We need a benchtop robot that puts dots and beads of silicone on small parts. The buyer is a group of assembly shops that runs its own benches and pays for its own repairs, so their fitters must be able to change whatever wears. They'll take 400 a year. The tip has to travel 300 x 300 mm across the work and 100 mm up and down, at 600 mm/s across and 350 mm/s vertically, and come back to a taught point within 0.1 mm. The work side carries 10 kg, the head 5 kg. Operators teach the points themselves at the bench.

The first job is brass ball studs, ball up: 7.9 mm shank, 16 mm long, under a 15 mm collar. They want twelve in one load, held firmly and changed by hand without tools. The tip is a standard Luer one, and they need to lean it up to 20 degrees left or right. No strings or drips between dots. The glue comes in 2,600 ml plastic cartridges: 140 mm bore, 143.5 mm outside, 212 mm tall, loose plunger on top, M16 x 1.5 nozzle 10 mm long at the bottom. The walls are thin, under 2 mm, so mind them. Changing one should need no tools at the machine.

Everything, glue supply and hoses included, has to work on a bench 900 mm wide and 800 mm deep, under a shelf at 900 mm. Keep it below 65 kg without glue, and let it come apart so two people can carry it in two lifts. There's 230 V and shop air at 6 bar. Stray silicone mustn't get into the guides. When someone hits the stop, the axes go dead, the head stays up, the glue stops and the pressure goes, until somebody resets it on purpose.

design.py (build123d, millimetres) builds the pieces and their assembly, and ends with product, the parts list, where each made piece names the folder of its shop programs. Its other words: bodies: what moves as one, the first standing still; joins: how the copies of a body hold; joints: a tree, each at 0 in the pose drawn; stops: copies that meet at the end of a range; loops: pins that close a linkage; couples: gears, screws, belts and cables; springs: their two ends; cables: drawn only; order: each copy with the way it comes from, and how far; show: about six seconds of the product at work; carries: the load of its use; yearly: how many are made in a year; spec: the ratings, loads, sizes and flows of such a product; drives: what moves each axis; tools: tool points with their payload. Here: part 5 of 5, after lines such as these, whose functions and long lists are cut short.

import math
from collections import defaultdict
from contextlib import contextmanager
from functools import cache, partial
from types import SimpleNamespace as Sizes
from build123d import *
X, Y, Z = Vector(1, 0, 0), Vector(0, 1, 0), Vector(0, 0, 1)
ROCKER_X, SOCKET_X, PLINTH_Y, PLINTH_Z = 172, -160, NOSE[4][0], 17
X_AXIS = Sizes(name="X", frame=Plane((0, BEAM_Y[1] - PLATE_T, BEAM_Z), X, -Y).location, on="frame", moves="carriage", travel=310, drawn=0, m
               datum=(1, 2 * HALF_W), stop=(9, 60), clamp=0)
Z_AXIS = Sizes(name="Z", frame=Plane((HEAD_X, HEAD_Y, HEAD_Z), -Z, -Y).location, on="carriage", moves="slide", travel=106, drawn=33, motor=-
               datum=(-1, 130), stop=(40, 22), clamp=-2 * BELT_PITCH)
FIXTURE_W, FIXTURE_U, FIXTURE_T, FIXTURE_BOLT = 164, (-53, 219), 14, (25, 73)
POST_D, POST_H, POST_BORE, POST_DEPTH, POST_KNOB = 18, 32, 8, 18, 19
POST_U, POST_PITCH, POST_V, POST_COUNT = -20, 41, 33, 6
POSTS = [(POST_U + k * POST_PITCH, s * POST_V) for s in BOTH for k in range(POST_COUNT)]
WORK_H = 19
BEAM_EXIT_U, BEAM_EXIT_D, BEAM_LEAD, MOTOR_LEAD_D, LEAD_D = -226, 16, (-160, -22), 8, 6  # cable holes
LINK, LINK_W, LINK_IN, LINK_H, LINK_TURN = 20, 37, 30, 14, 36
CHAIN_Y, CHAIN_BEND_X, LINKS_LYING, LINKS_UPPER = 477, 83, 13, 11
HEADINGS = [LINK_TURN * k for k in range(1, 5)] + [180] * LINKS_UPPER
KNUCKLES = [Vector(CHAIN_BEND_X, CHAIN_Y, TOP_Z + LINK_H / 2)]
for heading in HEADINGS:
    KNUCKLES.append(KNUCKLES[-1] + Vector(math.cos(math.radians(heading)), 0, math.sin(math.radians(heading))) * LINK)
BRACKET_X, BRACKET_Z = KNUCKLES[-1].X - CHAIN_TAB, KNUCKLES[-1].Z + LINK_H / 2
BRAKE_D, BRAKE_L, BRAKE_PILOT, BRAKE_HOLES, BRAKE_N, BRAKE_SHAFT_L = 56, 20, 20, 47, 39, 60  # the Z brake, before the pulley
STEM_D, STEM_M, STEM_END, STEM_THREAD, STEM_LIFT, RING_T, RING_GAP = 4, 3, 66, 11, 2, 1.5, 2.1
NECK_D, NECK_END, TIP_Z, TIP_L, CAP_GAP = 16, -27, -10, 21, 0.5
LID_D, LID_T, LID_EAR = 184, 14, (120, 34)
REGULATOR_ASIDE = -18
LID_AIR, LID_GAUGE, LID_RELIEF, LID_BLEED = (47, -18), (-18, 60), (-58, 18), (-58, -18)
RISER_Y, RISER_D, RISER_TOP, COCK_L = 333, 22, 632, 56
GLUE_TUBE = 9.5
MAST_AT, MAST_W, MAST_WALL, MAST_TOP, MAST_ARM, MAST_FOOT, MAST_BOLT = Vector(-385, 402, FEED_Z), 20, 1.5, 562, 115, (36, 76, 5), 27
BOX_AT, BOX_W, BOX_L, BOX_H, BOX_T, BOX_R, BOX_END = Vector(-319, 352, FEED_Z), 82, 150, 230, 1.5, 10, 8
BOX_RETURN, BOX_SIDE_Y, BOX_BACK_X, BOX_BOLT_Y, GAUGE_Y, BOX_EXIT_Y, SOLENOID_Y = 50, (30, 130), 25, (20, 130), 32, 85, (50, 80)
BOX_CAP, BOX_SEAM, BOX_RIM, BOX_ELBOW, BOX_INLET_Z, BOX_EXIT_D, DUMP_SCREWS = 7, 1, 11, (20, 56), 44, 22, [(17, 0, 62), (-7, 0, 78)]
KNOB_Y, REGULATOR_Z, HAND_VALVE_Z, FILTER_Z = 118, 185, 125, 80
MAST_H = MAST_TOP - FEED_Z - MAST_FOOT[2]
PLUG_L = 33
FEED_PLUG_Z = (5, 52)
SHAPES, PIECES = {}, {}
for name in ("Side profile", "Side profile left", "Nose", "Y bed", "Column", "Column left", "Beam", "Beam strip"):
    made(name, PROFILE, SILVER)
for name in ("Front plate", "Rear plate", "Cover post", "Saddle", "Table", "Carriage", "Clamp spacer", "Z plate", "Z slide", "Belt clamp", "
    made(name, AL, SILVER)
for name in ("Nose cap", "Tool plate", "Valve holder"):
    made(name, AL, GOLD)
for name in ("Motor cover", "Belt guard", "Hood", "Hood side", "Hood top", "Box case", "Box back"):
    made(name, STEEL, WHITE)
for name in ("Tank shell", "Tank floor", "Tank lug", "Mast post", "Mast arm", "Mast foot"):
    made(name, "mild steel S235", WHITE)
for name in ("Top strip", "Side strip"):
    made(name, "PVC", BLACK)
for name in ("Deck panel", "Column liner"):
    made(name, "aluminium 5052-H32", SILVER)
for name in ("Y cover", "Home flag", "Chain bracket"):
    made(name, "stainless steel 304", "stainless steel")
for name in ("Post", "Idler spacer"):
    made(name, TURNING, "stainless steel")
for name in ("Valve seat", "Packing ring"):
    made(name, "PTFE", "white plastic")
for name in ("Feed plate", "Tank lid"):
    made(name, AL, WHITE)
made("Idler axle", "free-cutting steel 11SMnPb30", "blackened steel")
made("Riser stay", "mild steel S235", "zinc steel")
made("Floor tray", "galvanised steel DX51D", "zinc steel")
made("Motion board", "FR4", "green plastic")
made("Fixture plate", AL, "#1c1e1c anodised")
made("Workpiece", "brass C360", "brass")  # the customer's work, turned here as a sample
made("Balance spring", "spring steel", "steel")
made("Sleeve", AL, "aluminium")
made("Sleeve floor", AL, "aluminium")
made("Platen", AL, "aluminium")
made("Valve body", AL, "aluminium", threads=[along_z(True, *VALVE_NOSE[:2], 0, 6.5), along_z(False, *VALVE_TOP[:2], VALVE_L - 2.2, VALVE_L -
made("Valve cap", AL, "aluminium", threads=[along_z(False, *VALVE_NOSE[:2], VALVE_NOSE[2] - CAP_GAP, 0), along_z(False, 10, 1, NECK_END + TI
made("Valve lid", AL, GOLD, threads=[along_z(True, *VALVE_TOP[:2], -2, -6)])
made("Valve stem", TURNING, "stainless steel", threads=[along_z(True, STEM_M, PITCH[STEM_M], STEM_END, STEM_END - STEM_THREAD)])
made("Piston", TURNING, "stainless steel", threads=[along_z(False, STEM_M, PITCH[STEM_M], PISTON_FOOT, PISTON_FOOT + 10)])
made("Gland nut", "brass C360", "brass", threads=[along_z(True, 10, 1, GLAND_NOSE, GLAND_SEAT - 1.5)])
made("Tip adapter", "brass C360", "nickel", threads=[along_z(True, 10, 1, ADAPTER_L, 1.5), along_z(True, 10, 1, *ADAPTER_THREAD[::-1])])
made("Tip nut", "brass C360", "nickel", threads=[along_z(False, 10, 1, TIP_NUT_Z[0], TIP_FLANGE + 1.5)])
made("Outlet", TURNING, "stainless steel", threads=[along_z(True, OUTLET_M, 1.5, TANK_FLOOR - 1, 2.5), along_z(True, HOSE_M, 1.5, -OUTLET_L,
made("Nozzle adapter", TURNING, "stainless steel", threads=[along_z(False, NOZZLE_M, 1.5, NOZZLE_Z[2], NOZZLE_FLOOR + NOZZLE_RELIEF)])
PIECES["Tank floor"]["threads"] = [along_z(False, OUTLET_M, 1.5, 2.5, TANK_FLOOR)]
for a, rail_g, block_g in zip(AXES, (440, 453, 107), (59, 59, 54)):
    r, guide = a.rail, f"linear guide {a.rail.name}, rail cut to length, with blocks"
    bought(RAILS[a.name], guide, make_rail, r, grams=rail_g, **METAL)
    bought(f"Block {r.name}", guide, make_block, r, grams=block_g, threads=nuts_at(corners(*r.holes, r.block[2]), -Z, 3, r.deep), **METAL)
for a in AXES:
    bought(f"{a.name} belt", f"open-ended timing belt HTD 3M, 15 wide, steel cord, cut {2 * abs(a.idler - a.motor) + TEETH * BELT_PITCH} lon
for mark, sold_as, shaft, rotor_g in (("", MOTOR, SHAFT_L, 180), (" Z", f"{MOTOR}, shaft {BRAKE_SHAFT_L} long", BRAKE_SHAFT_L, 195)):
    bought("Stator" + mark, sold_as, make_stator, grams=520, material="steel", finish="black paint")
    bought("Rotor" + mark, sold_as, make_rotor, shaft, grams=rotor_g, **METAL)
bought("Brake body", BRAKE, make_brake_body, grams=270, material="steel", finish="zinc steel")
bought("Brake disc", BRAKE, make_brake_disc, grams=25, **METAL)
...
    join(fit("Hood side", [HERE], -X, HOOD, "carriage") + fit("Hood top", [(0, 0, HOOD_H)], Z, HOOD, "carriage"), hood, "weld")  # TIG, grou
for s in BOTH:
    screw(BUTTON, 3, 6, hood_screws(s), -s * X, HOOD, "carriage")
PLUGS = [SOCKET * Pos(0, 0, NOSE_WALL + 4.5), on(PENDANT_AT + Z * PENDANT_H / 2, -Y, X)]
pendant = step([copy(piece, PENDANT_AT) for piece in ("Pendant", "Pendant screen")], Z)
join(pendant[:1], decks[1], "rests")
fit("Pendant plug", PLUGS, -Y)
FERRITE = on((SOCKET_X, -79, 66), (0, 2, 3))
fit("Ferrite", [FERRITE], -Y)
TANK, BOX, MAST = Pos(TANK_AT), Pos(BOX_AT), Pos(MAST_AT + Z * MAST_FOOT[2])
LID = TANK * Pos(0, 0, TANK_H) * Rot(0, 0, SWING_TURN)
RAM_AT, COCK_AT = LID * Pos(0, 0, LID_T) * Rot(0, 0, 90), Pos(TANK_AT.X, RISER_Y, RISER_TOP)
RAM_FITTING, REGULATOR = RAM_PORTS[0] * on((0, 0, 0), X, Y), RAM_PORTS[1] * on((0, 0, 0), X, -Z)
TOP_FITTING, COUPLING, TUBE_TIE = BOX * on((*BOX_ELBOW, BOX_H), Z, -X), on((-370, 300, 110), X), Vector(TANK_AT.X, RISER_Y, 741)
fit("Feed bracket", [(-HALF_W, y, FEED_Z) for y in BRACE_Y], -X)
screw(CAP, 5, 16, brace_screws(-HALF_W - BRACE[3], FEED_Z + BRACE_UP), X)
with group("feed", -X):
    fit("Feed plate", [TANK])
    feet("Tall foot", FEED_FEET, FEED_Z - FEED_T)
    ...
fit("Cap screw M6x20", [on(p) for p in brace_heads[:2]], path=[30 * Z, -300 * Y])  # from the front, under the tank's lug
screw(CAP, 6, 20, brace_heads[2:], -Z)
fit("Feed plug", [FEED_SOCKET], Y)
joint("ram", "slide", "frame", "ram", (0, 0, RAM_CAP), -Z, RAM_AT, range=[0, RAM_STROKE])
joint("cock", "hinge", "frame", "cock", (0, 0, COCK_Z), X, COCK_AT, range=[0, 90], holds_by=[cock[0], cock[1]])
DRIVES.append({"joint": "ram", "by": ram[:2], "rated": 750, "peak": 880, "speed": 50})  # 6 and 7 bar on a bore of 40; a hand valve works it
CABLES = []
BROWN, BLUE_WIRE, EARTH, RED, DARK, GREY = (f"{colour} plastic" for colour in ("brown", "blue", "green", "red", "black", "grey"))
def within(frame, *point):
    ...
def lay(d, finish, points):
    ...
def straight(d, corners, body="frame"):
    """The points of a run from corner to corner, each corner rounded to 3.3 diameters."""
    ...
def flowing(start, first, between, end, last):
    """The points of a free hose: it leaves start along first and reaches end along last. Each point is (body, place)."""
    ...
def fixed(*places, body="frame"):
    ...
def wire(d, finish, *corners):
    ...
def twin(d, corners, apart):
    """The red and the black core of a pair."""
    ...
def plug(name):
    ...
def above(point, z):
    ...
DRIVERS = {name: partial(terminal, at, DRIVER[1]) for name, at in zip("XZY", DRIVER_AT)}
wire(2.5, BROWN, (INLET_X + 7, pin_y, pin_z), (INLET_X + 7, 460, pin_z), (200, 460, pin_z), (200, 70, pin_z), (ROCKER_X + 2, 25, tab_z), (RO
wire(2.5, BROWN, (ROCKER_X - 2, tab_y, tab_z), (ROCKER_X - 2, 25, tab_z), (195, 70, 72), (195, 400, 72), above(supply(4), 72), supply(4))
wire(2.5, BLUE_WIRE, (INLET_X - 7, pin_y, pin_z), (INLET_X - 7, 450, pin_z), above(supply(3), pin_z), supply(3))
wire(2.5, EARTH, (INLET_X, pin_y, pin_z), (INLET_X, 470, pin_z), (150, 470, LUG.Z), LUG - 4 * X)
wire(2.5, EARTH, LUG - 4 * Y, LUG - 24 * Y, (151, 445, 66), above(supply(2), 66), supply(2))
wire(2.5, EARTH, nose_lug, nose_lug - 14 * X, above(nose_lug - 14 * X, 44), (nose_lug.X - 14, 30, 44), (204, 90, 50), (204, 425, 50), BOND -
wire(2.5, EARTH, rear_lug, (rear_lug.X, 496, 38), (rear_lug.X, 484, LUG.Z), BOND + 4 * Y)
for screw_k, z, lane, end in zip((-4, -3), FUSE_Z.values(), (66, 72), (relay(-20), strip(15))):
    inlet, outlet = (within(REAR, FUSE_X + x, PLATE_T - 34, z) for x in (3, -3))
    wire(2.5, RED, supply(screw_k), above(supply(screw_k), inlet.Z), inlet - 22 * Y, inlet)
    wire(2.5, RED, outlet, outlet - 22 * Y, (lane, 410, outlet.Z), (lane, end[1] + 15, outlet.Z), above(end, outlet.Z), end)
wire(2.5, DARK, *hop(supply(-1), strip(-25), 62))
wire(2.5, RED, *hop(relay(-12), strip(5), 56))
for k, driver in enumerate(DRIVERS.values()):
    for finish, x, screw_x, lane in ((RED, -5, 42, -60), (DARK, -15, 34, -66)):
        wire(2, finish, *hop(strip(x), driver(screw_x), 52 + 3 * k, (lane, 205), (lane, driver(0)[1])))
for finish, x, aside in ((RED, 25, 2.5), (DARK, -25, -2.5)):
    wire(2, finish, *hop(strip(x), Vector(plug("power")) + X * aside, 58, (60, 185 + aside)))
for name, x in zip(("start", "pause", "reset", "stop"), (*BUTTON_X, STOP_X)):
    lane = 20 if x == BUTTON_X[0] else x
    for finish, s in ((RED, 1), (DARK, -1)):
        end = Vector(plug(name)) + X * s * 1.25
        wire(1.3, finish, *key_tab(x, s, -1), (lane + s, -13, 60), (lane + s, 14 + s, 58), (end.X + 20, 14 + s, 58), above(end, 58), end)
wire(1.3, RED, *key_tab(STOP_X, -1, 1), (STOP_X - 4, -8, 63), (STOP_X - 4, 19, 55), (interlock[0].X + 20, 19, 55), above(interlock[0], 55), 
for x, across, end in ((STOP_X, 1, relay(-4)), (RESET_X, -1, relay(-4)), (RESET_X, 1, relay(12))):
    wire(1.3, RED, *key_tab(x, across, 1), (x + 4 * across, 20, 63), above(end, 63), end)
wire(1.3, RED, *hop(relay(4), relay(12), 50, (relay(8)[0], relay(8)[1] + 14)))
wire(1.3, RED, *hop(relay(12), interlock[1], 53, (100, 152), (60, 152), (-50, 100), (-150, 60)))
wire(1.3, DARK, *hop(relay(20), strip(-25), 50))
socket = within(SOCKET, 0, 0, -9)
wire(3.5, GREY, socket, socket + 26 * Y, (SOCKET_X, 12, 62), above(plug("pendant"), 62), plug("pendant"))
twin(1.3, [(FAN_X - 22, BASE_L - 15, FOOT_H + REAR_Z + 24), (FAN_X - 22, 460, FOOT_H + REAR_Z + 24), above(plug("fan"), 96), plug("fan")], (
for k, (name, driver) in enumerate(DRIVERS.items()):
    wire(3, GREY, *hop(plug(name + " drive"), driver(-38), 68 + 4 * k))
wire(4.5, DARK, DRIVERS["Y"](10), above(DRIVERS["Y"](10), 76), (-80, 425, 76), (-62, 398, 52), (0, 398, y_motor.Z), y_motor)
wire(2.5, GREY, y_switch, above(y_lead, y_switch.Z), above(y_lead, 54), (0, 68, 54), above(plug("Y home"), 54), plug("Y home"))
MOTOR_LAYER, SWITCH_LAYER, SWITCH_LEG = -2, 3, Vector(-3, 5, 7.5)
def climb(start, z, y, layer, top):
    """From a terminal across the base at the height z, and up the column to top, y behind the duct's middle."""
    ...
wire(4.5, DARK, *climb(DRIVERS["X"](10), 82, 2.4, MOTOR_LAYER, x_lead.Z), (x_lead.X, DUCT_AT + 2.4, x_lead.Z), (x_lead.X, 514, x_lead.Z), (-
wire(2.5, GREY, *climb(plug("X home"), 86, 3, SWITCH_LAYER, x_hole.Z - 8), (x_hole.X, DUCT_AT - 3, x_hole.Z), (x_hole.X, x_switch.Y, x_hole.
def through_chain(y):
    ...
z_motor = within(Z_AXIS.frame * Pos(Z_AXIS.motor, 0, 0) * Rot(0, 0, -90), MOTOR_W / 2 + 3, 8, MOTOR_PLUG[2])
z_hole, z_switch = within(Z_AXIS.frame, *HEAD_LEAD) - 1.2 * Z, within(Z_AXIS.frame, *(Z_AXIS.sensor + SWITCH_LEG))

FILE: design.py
brake_hole, brake = z_hole + 2.8 * Z, within(BRAKE_AT, -5.6, -BRAKE_D / 2 - 2, BRAKE_N + 13)
low, high = KNUCKLES[0].Z, KNUCKLES[-1].Z


def through_plate(hole, aside, end):
    return [(-180, CHAIN_Y + aside, high), (-196, 420, high + 8), (hole.X - 2, 420, hole.Z), (hole.X, 404, hole.Z), (hole.X, end.Y, hole.Z), end]


for d, finish, start, z, y, layer, aside, head in (
        (4.5, DARK, DRIVERS["Z"](10), 78, -2.4, MOTOR_LAYER, 3, [(z_motor.X, CHAIN_Y + 3, high), (z_motor.X, z_motor.Y, high + 10), z_motor]),
        (2.5, GREY, plug("Z home"), 90, 0, SWITCH_LAYER, -1, through_plate(z_hole, -1, z_switch)),
        (2, RED, plug("brake"), 94, -3, SWITCH_LAYER, -4, through_plate(brake_hole, -4, brake))):
    rise = [(BEAM_EXIT_U, CHAIN_Y + aside, 493), (BEAM_EXIT_U, CHAIN_Y + aside, low), (CHAIN_BEND_X - LINK / 2, CHAIN_Y + aside, low)]
    lay(d, finish, straight(d, climb(start, z, y, layer, 463) + rise) + through_chain(aside) + straight(d, [(BRACKET_X + 6, CHAIN_Y + aside, high), *head], "carriage"))

# The lead of the two air valves plugs into the rear plate, and enters the air box at its top
BOX_EXIT, socket, tail = within(BOX, 0, BOX_EXIT_Y, BOX_H), within(FEED_SOCKET, 0, 0, -12), within(FEED_SOCKET, 0, 0, FEED_PLUG_Z[1])
wire(4, DARK, plug("valve"), above(plug("valve"), 100), (socket.X, 400, 100), socket - 30 * Y, socket)
wire(4, DARK, tail, tail + 25 * Y, (-289, 528, tail.Z + 20), (-282, 515, 312), BOX_EXIT + Vector(0, 5, 22),
     BOX_EXIT + Vector(0, 5, -20), within(BOX, 0, 74, 150), within(BOX, 0, 74, 70), within(BOX, 0, 104, 60), within(BOX, 0, 104, 38))
twin(1.3, [within(BOX, *p) for p in [(8, 100, 38), (8, 100, 52), (16, 50, 100), (12, 40, 100), (12, BOX_T + 22, 100)]], (2, 0, 0))

# The pendant's lead
ends = [within(place, 0, 0, PLUG_L) for place in PLUGS]
down = within(FERRITE, 0, 0, 0) - within(FERRITE, 0, 0, 1)
lay(4.5, DARK, [("frame", at, way) for at, way in ((ends[1], -Y), ((SOCKET_X, -42, 119), -Y - Z), (within(FERRITE, 0, 0, FERRITE_L), down), (within(FERRITE, 0, 0, 0), down),
                                                   (ends[0] + Vector(0, -11, 9), 0.3 * Y - Z), (ends[0], Y - 0.4 * Z))])

# Glue: one PTFE tube, up from the ball valve, along the gallows, down in a loop that the X travel draws out, and over the chain to the valve.
UNION, GALLOWS = within(COCK_AT, 0, 0, COCK_L + 20), MAST_AT + Vector(-MAST_W / 2 - 5, MAST_ARM - MAST_W, MAST_H - 5)
lay(GLUE_TUBE, DARK, [("frame", UNION, Z)] + straight(GLUE_TUBE, [TUBE_TIE + Z, above(UNION, 786), (GALLOWS.X, 370, 786), (GALLOWS.X, 370, GALLOWS.Z), GALLOWS]))
LOOP = [Vector(p) for p in ((-402, 542, 505), (-405, 546, 320), (-372, 553, 250), (-340, 556, 320), (-325, 560, 518), (-250, 578, 592))]
ARCH = [Vector(p) for p in ((-120, 578, 596), (-50, 515, 607), (-42, 468, 604), (-62, 430, 566), (-88, 403, 515), (-86, 368, 452), (-92, 336, 392))]
valve_up = within(VALVE, 0, 0, 1) - within(VALVE, 0, 0, 0)
valve_right = within(VALVE, 1, 0, 0) - within(VALVE, 0, 0, 0)
lay(GLUE_TUBE, "white plastic", flowing(("frame", GALLOWS), Y, fixed(*LOOP) + fixed(*ARCH[:-2], body="carriage") + fixed(*ARCH[-2:], body="slide"),
                                 ("holder", within(GLUE_FITTING, 20, 0, 12)), -valve_up))

# Air: filter, regulator, then the solenoid for the glue valve, and the dump valve and the hand valve for ram and tank
port_y, dump_y = KNOB_Y - 20, BOX_T + 22
for d, run in ((6, [(0, BOX_L - 10, FILTER_Z), (0, 112, FILTER_Z), (29, 85, 105), (29, 62, REGULATOR_Z), (12, port_y, REGULATOR_Z)]),
               (4, [(-14, port_y, REGULATOR_Z - 10), (-14, 76, REGULATOR_Z - 10), (-28, 46, 100), (-8, 40, 60), (-8, 40, 26)]),
               (4, [(-26, port_y, REGULATOR_Z - 10), (-26, 50, REGULATOR_Z - 10), (-22, 50, 76), (-2, 50, 76), (-2, dump_y, 76)]),
               (4, [(14, dump_y, 76), (14, 55, 76), (14, 70, HAND_VALVE_Z + 8), (4, KNOB_Y - 15, HAND_VALVE_Z + 8)]),
               (4, [(0, port_y, REGULATOR_Z + 10), (0, GAUGE_Y, REGULATOR_Z + 10), (0, GAUGE_Y, BOX_H - 12)])):
    wire(d, BLUE_WIRE, *(within(BOX, *p) for p in run))
wire(4, DARK, *(within(BOX, *p) for p in [(5, 65, 26), (5, 65, 150), (*BOX_ELBOW, 185), (*BOX_ELBOW, BOX_H - TOP_ELBOW[1])]))
mouth = within(TOP_FITTING, TOP_ELBOW[4], 0, TOP_ELBOW[3])
for finish, start, fitting, shift in ((DARK, [mouth, mouth - 34 * X, (-345, 515, 306)], AIR_FITTINGS[0], Vector(7, -1, -4)),
                                      ("white plastic", [within(BOX, -5, 65, 26), within(BOX, -5, 65, 185), BOX_EXIT + Vector(-4, -2, -22), BOX_EXIT + Vector(-4, -2, 16), (-332, 515, 306)], AIR_FITTINGS[1], Vector(0, -7, 5))):
    out = straight(4, start)
    lay(4, finish, out[:-1] + flowing(out[-1][:2], out[-1][2], fixed(Vector(-365, 540, 265) + shift, Vector(-345, 550, 228) + shift, *(p + shift + 4 * X for p in LOOP[3:])) + fixed(*(p + shift for p in ARCH[:-2]), body="carriage") + fixed(ARCH[-2] + shift, within(fitting, 48, 0, AIR_ELBOW[3]) + Vector(0, 10, 30), body="slide"),
                                      ("holder", within(fitting, AIR_ELBOW[4], 0, AIR_ELBOW[3])), -valve_right))
hand_valve = [within(BOX, x, KNOB_Y - 15, HAND_VALVE_Z - 6) for x in (-16, -28)]
inlet = [[within(BOX, x, y, BOX_INLET_Z + z) for x, y, z in ((side, 0, 0), (side - 2, 30, 3), (side - 22, 62, 45))] for side in (4, -4)]
lay(6, "#1c5a48 plastic", flowing(("frame", within(REGULATOR, 24, REGULATOR_ASIDE - 5, 14)), -Z, fixed((-340, 252, 517), (-322, 278, 440), (-324, 290, 386), (-321, 292, 246), (-335, 288, 190), (-318, 305, 118), *inlet[0]),
                                  ("frame", hand_valve[0]), Y))
lay(6, DARK, flowing(("frame", within(REGULATOR, 24, 0, 14)), -Z, fixed((-338, 221, 500), (-308, 212, 430)), ("frame", within(LID, *LID_AIR, LID_T) + 16 * Z), -Z))
coupled = [("frame", within(COUPLING, 0, 0, z), X) for z in (0, COUPLING_L)]
lay(6, DARK, flowing(("frame", within(RAM_FITTING, 20, 0, 12)), -X - Y, fixed((-425, 196, 366), (-452, 204, 335), (-440, 240, 250), (-410, 284, 150)), coupled[0][:2], X)
    + flowing(coupled[1][:2], X, fixed((-316, 322, 106), *inlet[1]), ("frame", hand_valve[1]), Y))



TIP_AT = (VALVE * Pos(0, 0, NECK_END + TIP_Z - TIP_L)).position
POSTS_AT = [(FIXTURE * Pos(u, v, FIXTURE_T + POST_H + WORK_H)).position for u, v in POSTS]


def cross_to(start, end):
    """Moves X from start to end; the chain's bend rolls on by one link for each two pitches."""
    marks = [x for x in range(0, X_AXIS.travel, 2 * LINK) if min(start, end) < x < max(start, end)]
    moves = []
    for x in [*(marks if end > start else marks[::-1]), end]:
        rolled = x / (2 * LINK)
        chain = {f"knuckle {k}": round(LINK_TURN * (min(max(min(k + 1 - rolled, rolled + 5 - k), 0), 1) - (k < 5)), 2) for k in range(1, LINKS_UPPER + 1)}
        moves.append({"move": {"x": x, **chain}, "seconds": round(max(abs(x - start) / 250, 0.05), 2), "steady": True})
        start = x
    return moves


def dot_on(post):
    """Brings the post under the tip, dips, opens the valve, shuts it and lifts."""
    moves = {"y": round(TIP_AT.Y - post.Y)}, {"z": round(TIP_AT.Z - post.Z - 1.5, 1)}, {"valve": STEM_LIFT}, {"valve": 0}, {"z": -Z_AXIS.drawn}
    return [{"move": move, "seconds": seconds} for move, seconds in zip(moves, (0.35, 0.25, 0.06, 0.06, 0.25))]


LEFT_ROW, RIGHT_ROW = (round(POSTS_AT[k].X - TIP_AT.X) for k in (0, POST_COUNT))
SHOW = [{"move": {"z": 60, "cock": 90}, "seconds": 0.5}, {"move": {"z": -Z_AXIS.drawn}, "seconds": 0.4},
        *cross_to(0, LEFT_ROW), *(move for k in (5, 3, 0) for move in dot_on(POSTS_AT[k])),
        *cross_to(LEFT_ROW, RIGHT_ROW), *(move for k in (6, 11) for move in dot_on(POSTS_AT[k])),
        *cross_to(RIGHT_ROW, X_AXIS.travel), {"move": {"y": 0}, "seconds": 0.3}, *cross_to(X_AXIS.travel, 0)]

def copies(piece):
    shape = SHAPES[piece]()
    return [place * shape for place in AT[piece]]


if __name__ == "__main__":
    assembly = Compound(children=[
        *copies("Front plate"),  # Front plate
        *copies("Side profile"),  # Side profile
        *copies("Side profile left"),  # Side profile left
        *copies("Floor tray"),  # Floor tray
        *copies("Motion board"),  # Motion board
        *copies("Y bed"),  # Y bed
        *copies("Tension block"),  # Tension block
        *copies("Idler axle"),  # Idler axle
        *copies("Idler spacer"),  # Idler spacer
        *copies("Belt clamp"),  # Belt clamp
        *copies("Clamp jaw"),  # Clamp jaw
        *copies("Saddle"),  # Saddle
        *copies("Home flag"),  # Home flag
        *copies("Cover post"),  # Cover post
        *copies("Deck panel"),  # Deck panel
        *copies("Rear plate"),  # Rear plate
        *copies("Nose"),  # Nose
        *copies("Nose cap"),  # Nose cap
        *copies("Y cover"),  # Y cover
        *copies("Table"),  # Table
        *copies("Fixture plate"),  # Fixture plate
        *copies("Post"),  # Post
        *copies("Workpiece"),  # Workpiece
        *copies("Beam"),  # Beam
        *copies("Motor cover"),  # Motor cover
        *copies("Clamp spacer"),  # Clamp spacer
        *copies("Carriage"),  # Carriage
        *copies("Column"),  # Column
        *copies("Column liner"),  # Column liner
        *copies("Column left"),  # Column left
        *copies("Top strip"),  # Top strip
        *copies("Side strip"),  # Side strip
        *copies("Beam strip"),  # Beam strip
        *copies("Z plate"),  # Z plate
        *copies("Stop block"),  # Stop block
        *copies("Brake mount"),  # Brake mount
        *copies("Z slide"),  # Z slide
        *copies("Balance spring"),  # Balance spring
        *copies("Chain bracket"),  # Chain bracket
        *copies("Belt guard"),  # Belt guard
        *copies("Tool plate"),  # Tool plate
        *copies("Valve body"),  # Valve body
        *copies("Packing ring"),  # Packing ring
        *copies("Gland nut"),  # Gland nut
        *copies("Valve stem"),  # Valve stem
        *copies("Valve seat"),  # Valve seat
        *copies("Piston"),  # Piston
        *copies("Valve lid"),  # Valve lid
        *copies("Valve cap"),  # Valve cap
        *copies("Valve holder"),  # Valve holder
        *copies("Tip adapter"),  # Tip adapter
        *copies("Tip nut"),  # Tip nut
        *copies("Hood"),  # Hood
        *copies("Hood side"),  # Hood side
        *copies("Hood top"),  # Hood top
        *copies("Feed plate"),  # Feed plate
        *copies("Feed bracket"),  # Feed bracket
        *copies("Box floor"),  # Box floor
        *copies("Box case"),  # Box case
        *copies("Box top"),  # Box top
        *copies("Box back"),  # Box back
        *copies("Mast foot"),  # Mast foot
        *copies("Mast post"),  # Mast post
        *copies("Mast arm"),  # Mast arm
        *copies("Tank shell"),  # Tank shell
        *copies("Tank floor"),  # Tank floor
        *copies("Tank lug"),  # Tank lug
        *copies("Outlet"),  # Outlet
        *copies("Riser stay"),  # Riser stay
        *copies("Sleeve"),  # Sleeve
        *copies("Sleeve floor"),  # Sleeve floor
        *copies("Nozzle adapter"),  # Nozzle adapter
        *copies("Tank lid"),  # Tank lid
        *copies("Platen"),  # Platen
        *copies("Grommet 18x2.5"),  # Grommet 18x2.5
        *copies("Toothed lock washer M5"),  # Toothed lock washer M5
        *copies("T nut"),  # T nut
        *copies("Foot"),  # Foot
        *copies("Thin nut M8"),  # Thin nut M8
        *copies("Standoff"),  # Standoff
        *copies("Earth stud"),  # Earth stud
        *copies("Clinch nut"),  # Clinch nut
        *copies("Nut M4"),  # Nut M4
        *copies("Earth lug"),  # Earth lug
        *copies("Toothed lock washer"),  # Toothed lock washer
        *copies("Power supply"),  # Power supply
        *copies("Stepper driver"),  # Stepper driver
        *copies("Stop relay"),  # Stop relay
        *copies("Terminal strip"),  # Terminal strip
        *copies("Grommet 6x8"),  # Grommet 6x8
        *copies("Dowel 5x16"),  # Dowel 5x16
        *copies("Rail MGN15"),  # Rail MGN15
        *copies("Stator"),  # Stator
        *copies("Rotor"),  # Rotor
        *copies("Pulley"),  # Pulley
        *copies("Idler"),  # Idler
        *copies("Bearing inner"),  # Bearing inner
        *copies("Bearing outer"),  # Bearing outer
        *copies("Axle clip"),  # Axle clip
        *copies("Washer M4"),  # Washer M4
        *copies("Y belt"),  # Y belt
        *copies("Block MGN15"),  # Block MGN15
        *copies("Home switch"),  # Home switch
        *copies("Dowel 4x12"),  # Dowel 4x12
        *copies("Buffer"),  # Buffer
        *copies("Y buffer spacer"),  # Y buffer spacer
        *copies("Fan"),  # Fan
        *copies("Mains inlet"),  # Mains inlet
        *copies("Feed socket"),  # Feed socket
        *copies("Drive fuse"),  # Drive fuse
        *copies("Panel nut M12"),  # Panel nut M12
        *copies("Control fuse"),  # Control fuse
        *copies("Push button"),  # Push button
        *copies("Stop body"),  # Stop body
        *copies("Stop head"),  # Stop head
        *copies("Panel nut M19"),  # Panel nut M19
        *copies("Panel nut M16"),  # Panel nut M16
        *copies("Power switch"),  # Power switch
        *copies("Pendant socket"),  # Pendant socket
        *copies("Jack post"),  # Jack post
        *copies("Dowel 6x14"),  # Dowel 6x14
        *copies("Diamond pin"),  # Diamond pin
        *copies("Blue knob"),  # Blue knob
        *copies("Red knob"),  # Red knob
        *copies("Grommet 6x6"),  # Grommet 6x6
        *copies("Grommet 8x8"),  # Grommet 8x8
        *copies("Grommet 16x5"),  # Grommet 16x5
        *copies("Rail MGN15 long"),  # Rail MGN15 long
        *copies("X belt"),  # X belt
        *copies("Pillar"),  # Pillar
        *copies("X buffer spacer"),  # X buffer spacer
        *copies("Dowel 4x24"),  # Dowel 4x24
        *copies("Rail MGN12"),  # Rail MGN12
        *copies("Stator Z"),  # Stator Z
        *copies("Rotor Z"),  # Rotor Z
        *copies("Z belt"),  # Z belt
        *copies("Block MGN12"),  # Block MGN12
        *copies("Short buffer"),  # Short buffer
        *copies("Brake body"),  # Brake body
        *copies("Brake disc"),  # Brake disc
        *copies("Thin nut M4"),  # Thin nut M4
        *copies("Chain end"),  # Chain end
        *copies("Chain start"),  # Chain start
        *copies("Chain link"),  # Chain link
        *copies("Stem seal"),  # Stem seal
        *copies("Thin nut M3"),  # Thin nut M3
        *copies("Rod seal"),  # Rod seal
        *copies("Piston seal"),  # Piston seal
        *copies("Cap seal"),  # Cap seal
        *copies("Holder screw"),  # Holder screw
        *copies("Tip seal"),  # Tip seal
        *copies("Tip"),  # Tip
        *copies("Air elbow"),  # Air elbow
        *copies("Speed control"),  # Speed control
        *copies("Speed knob"),  # Speed knob
        *copies("Tube elbow"),  # Tube elbow
        *copies("Wave washer M5"),  # Wave washer M5
        *copies("Pendant"),  # Pendant
        *copies("Pendant screen"),  # Pendant screen
        *copies("Pendant plug"),  # Pendant plug
        *copies("Ferrite"),  # Ferrite
        *copies("Tall foot"),  # Tall foot
        *copies("Solenoid valve"),  # Solenoid valve
        *copies("Grommet 22x1.5"),  # Grommet 22x1.5
        *copies("Dump valve"),  # Dump valve
        *copies("Grommet 22x8"),  # Grommet 22x8
        *copies("Gauge"),  # Gauge
        *copies("Box elbow"),  # Box elbow
        *copies("Air regulator"),  # Air regulator
        *copies("Hand valve"),  # Hand valve
        *copies("Air filter"),  # Air filter
        *copies("Tube plug"),  # Tube plug
        *copies("Eye bolt"),  # Eye bolt
        *copies("Clevis pin"),  # Clevis pin
        *copies("Pin clip"),  # Pin clip
        *copies("Outlet seal"),  # Outlet seal
        *copies("Washer M6"),  # Washer M6
        *copies("Riser hose"),  # Riser hose
        *copies("Cone seal"),  # Cone seal
        *copies("Riser tie"),  # Riser tie
        *copies("Mast tie"),  # Mast tie
        *copies("Cartridge"),  # Cartridge
        *copies("Plunger"),  # Plunger
        *copies("Nozzle washer"),  # Nozzle washer
        *copies("Nozzle seal"),  # Nozzle seal
        *copies("Ram seal"),  # Ram seal
        *copies("Ram barrel"),  # Ram barrel
        *copies("Ram rod"),  # Ram rod
        *copies("Ram foot"),  # Ram foot
        *copies("Ram head"),  # Ram head
        *copies("Bonded washer"),  # Bonded washer
        *copies("Lid seal"),  # Lid seal
        *copies("Ram elbow"),  # Ram elbow
        *copies("Tube stud"),  # Tube stud
        *copies("Relief valve"),  # Relief valve
        *copies("Bleed valve"),  # Bleed valve
        *copies("Tank gauge"),  # Tank gauge
        *copies("Ram regulator"),  # Ram regulator
        *copies("Wing nut"),  # Wing nut
        *copies("Cock washer"),  # Cock washer
        *copies("Cock body"),  # Cock body
        *copies("Cock ball"),  # Cock ball
        *copies("Cock grip"),  # Cock grip
        *copies("Tube union"),  # Tube union
        *copies("Tube tie"),  # Tube tie
        *copies("Tube coupling"),  # Tube coupling
        *copies("Feed plug"),  # Feed plug
        *copies("Button screw M3x10"),  # Button screw M3x10
        *copies("Button screw M3x30"),  # Button screw M3x30
        *copies("Button screw M3x5"),  # Button screw M3x5
        *copies("Button screw M3x6"),  # Button screw M3x6
        *copies("Button screw M4x10"),  # Button screw M4x10
        *copies("Button screw M4x16"),  # Button screw M4x16
        *copies("Button screw M4x30"),  # Button screw M4x30
        *copies("Button screw M4x5"),  # Button screw M4x5
        *copies("Button screw M4x6"),  # Button screw M4x6
        *copies("Button screw M4x8"),  # Button screw M4x8
        *copies("Cap screw M3x10"),  # Cap screw M3x10
        *copies("Cap screw M3x16"),  # Cap screw M3x16
        *copies("Cap screw M3x25"),  # Cap screw M3x25
        *copies("Cap screw M4x12"),  # Cap screw M4x12
        *copies("Cap screw M4x16"),  # Cap screw M4x16
        *copies("Cap screw M4x20"),  # Cap screw M4x20
        *copies("Cap screw M4x30"),  # Cap screw M4x30
        *copies("Cap screw M4x40"),  # Cap screw M4x40
        *copies("Cap screw M5x12"),  # Cap screw M5x12
        *copies("Cap screw M5x16"),  # Cap screw M5x16
        *copies("Cap screw M5x20"),  # Cap screw M5x20
        *copies("Cap screw M6x16"),  # Cap screw M6x16
        *copies("Cap screw M6x20"),  # Cap screw M6x20
        *copies("Cap screw M6x30"),  # Cap screw M6x30
        *copies("Flat screw M3x12"),  # Flat screw M3x12
        *copies("Flat screw M3x8"),  # Flat screw M3x8
        *copies("Flat screw M4x12"),  # Flat screw M4x12
        *copies("Flat screw M5x25"),  # Flat screw M5x25
        *copies("Hex screw M4x16"),  # Hex screw M4x16
        *copies("Set screw M4x16"),  # Set screw M4x16
        *copies("Set screw M4x6"),  # Set screw M4x6
    ])

product = {
    "name": "Benchtop three-axis glue dispensing robot",
    "yearly": 400,
    "pieces": PIECES,
    "bodies": {"frame": [], **{body: names for body, names in BODIES.items() if body != "frame"}},
    "joins": JOINS,
    "joints": sorted(JOINTS, key=lambda j: j["name"] not in ("x", "y")),
    "stops": STOPS,
    "loops": [{"between": [f"link {len(HEADINGS) - 1}", "carriage"], "at": spot(KNUCKLES[-1]), "axis": aim(-Y)}],
    "couples": COUPLES,
    "springs": [{"copy": spring, "from": ["carriage", spot(SPRING_ENDS[0] + 2 * X, Z_AXIS.frame)], "to": ["slide", spot(SPRING_ENDS[1] - 2 * X, Z_AXIS.frame)]}],
    "drives": DRIVES,
    "tools": [{"on": tool_plate, "at": spot(TIP_AT), "payload_kg": 5}, {"on": table, "at": spot((0, 0, 0), FIXTURE), "payload_kg": 10}],
    # Rails: mains 230 V 2 A, by the fused inlet and the rocker, to the supply; earth to its own stud on the tray, on to the nose and the rear plate, and from this by toothed washers to the frame and the decks.
    #   24 V 14.6 A from the supply: by the 2 A fuse to the board (1 A with all that hangs on it); by the 10 A fuse and the relay's first contact to the drivers (3 x 2.8 A).
    #   Interlocked 24 V 0.7 A: from the board, through the stop and the relay's holding contact, to the relay's coil, the brake, the glue solenoid and the dump valve.
    #   5 V 1 A (pendant) and 3.3 V 0.2 A (controller) are made on the board.
    # X, Y and Z motor: a 4.2 A driver each, by four cores of 0.5 mm2; step and direction come from the board's "drive" plugs. The motors have no encoder.
    # Z brake: two cores through the chain from the board's "brake" plug; a transistor frees it once the driver holds.
    # Home switches: three cores each to the board's "home" plugs. X and Z leads climb the left column; Z goes on through the chain.
    # Start, pause and reset buttons: a pair each to the board. The reset button's second contact pulls the relay in, which then holds itself.
    # Stop: one contact breaks the interlocked rail, so the drivers go dead, the brake grips, the glue valve shuts and ram and tank are vented until reset; the other tells the board.
    # Fan: a pair to the board's "fan" plug. Glue solenoid and dump valve: three cores from the board's "valve" plug, by the socket in the rear plate. Pendant: RS-232 and 5 V, by the D-sub socket.
    "cables": CABLES,
    "carries": [{"on": ["Fixture plate-1"], "newtons": 100}],
    "order": STEPS[0],
    "show": SHOW,
    "spec": {
        "grams": 58000,
        "volts": 230,
        "watts": 350,
        "loads": [{"in": "Tank shell-1", "bar": 8}, {"in": valve_body, "bar": 8}],
        "flows": [{"of": "silicone", "bar": 6, "in": spot((17, 0, GLUE_ELBOW[3]), GLUE_FITTING), "out": spot((0, 0, NECK_END - 8), VALVE), "open": {"valve": STEM_LIFT}, "shut": {"valve": 0}, "bore": 0.8}],
    },
}
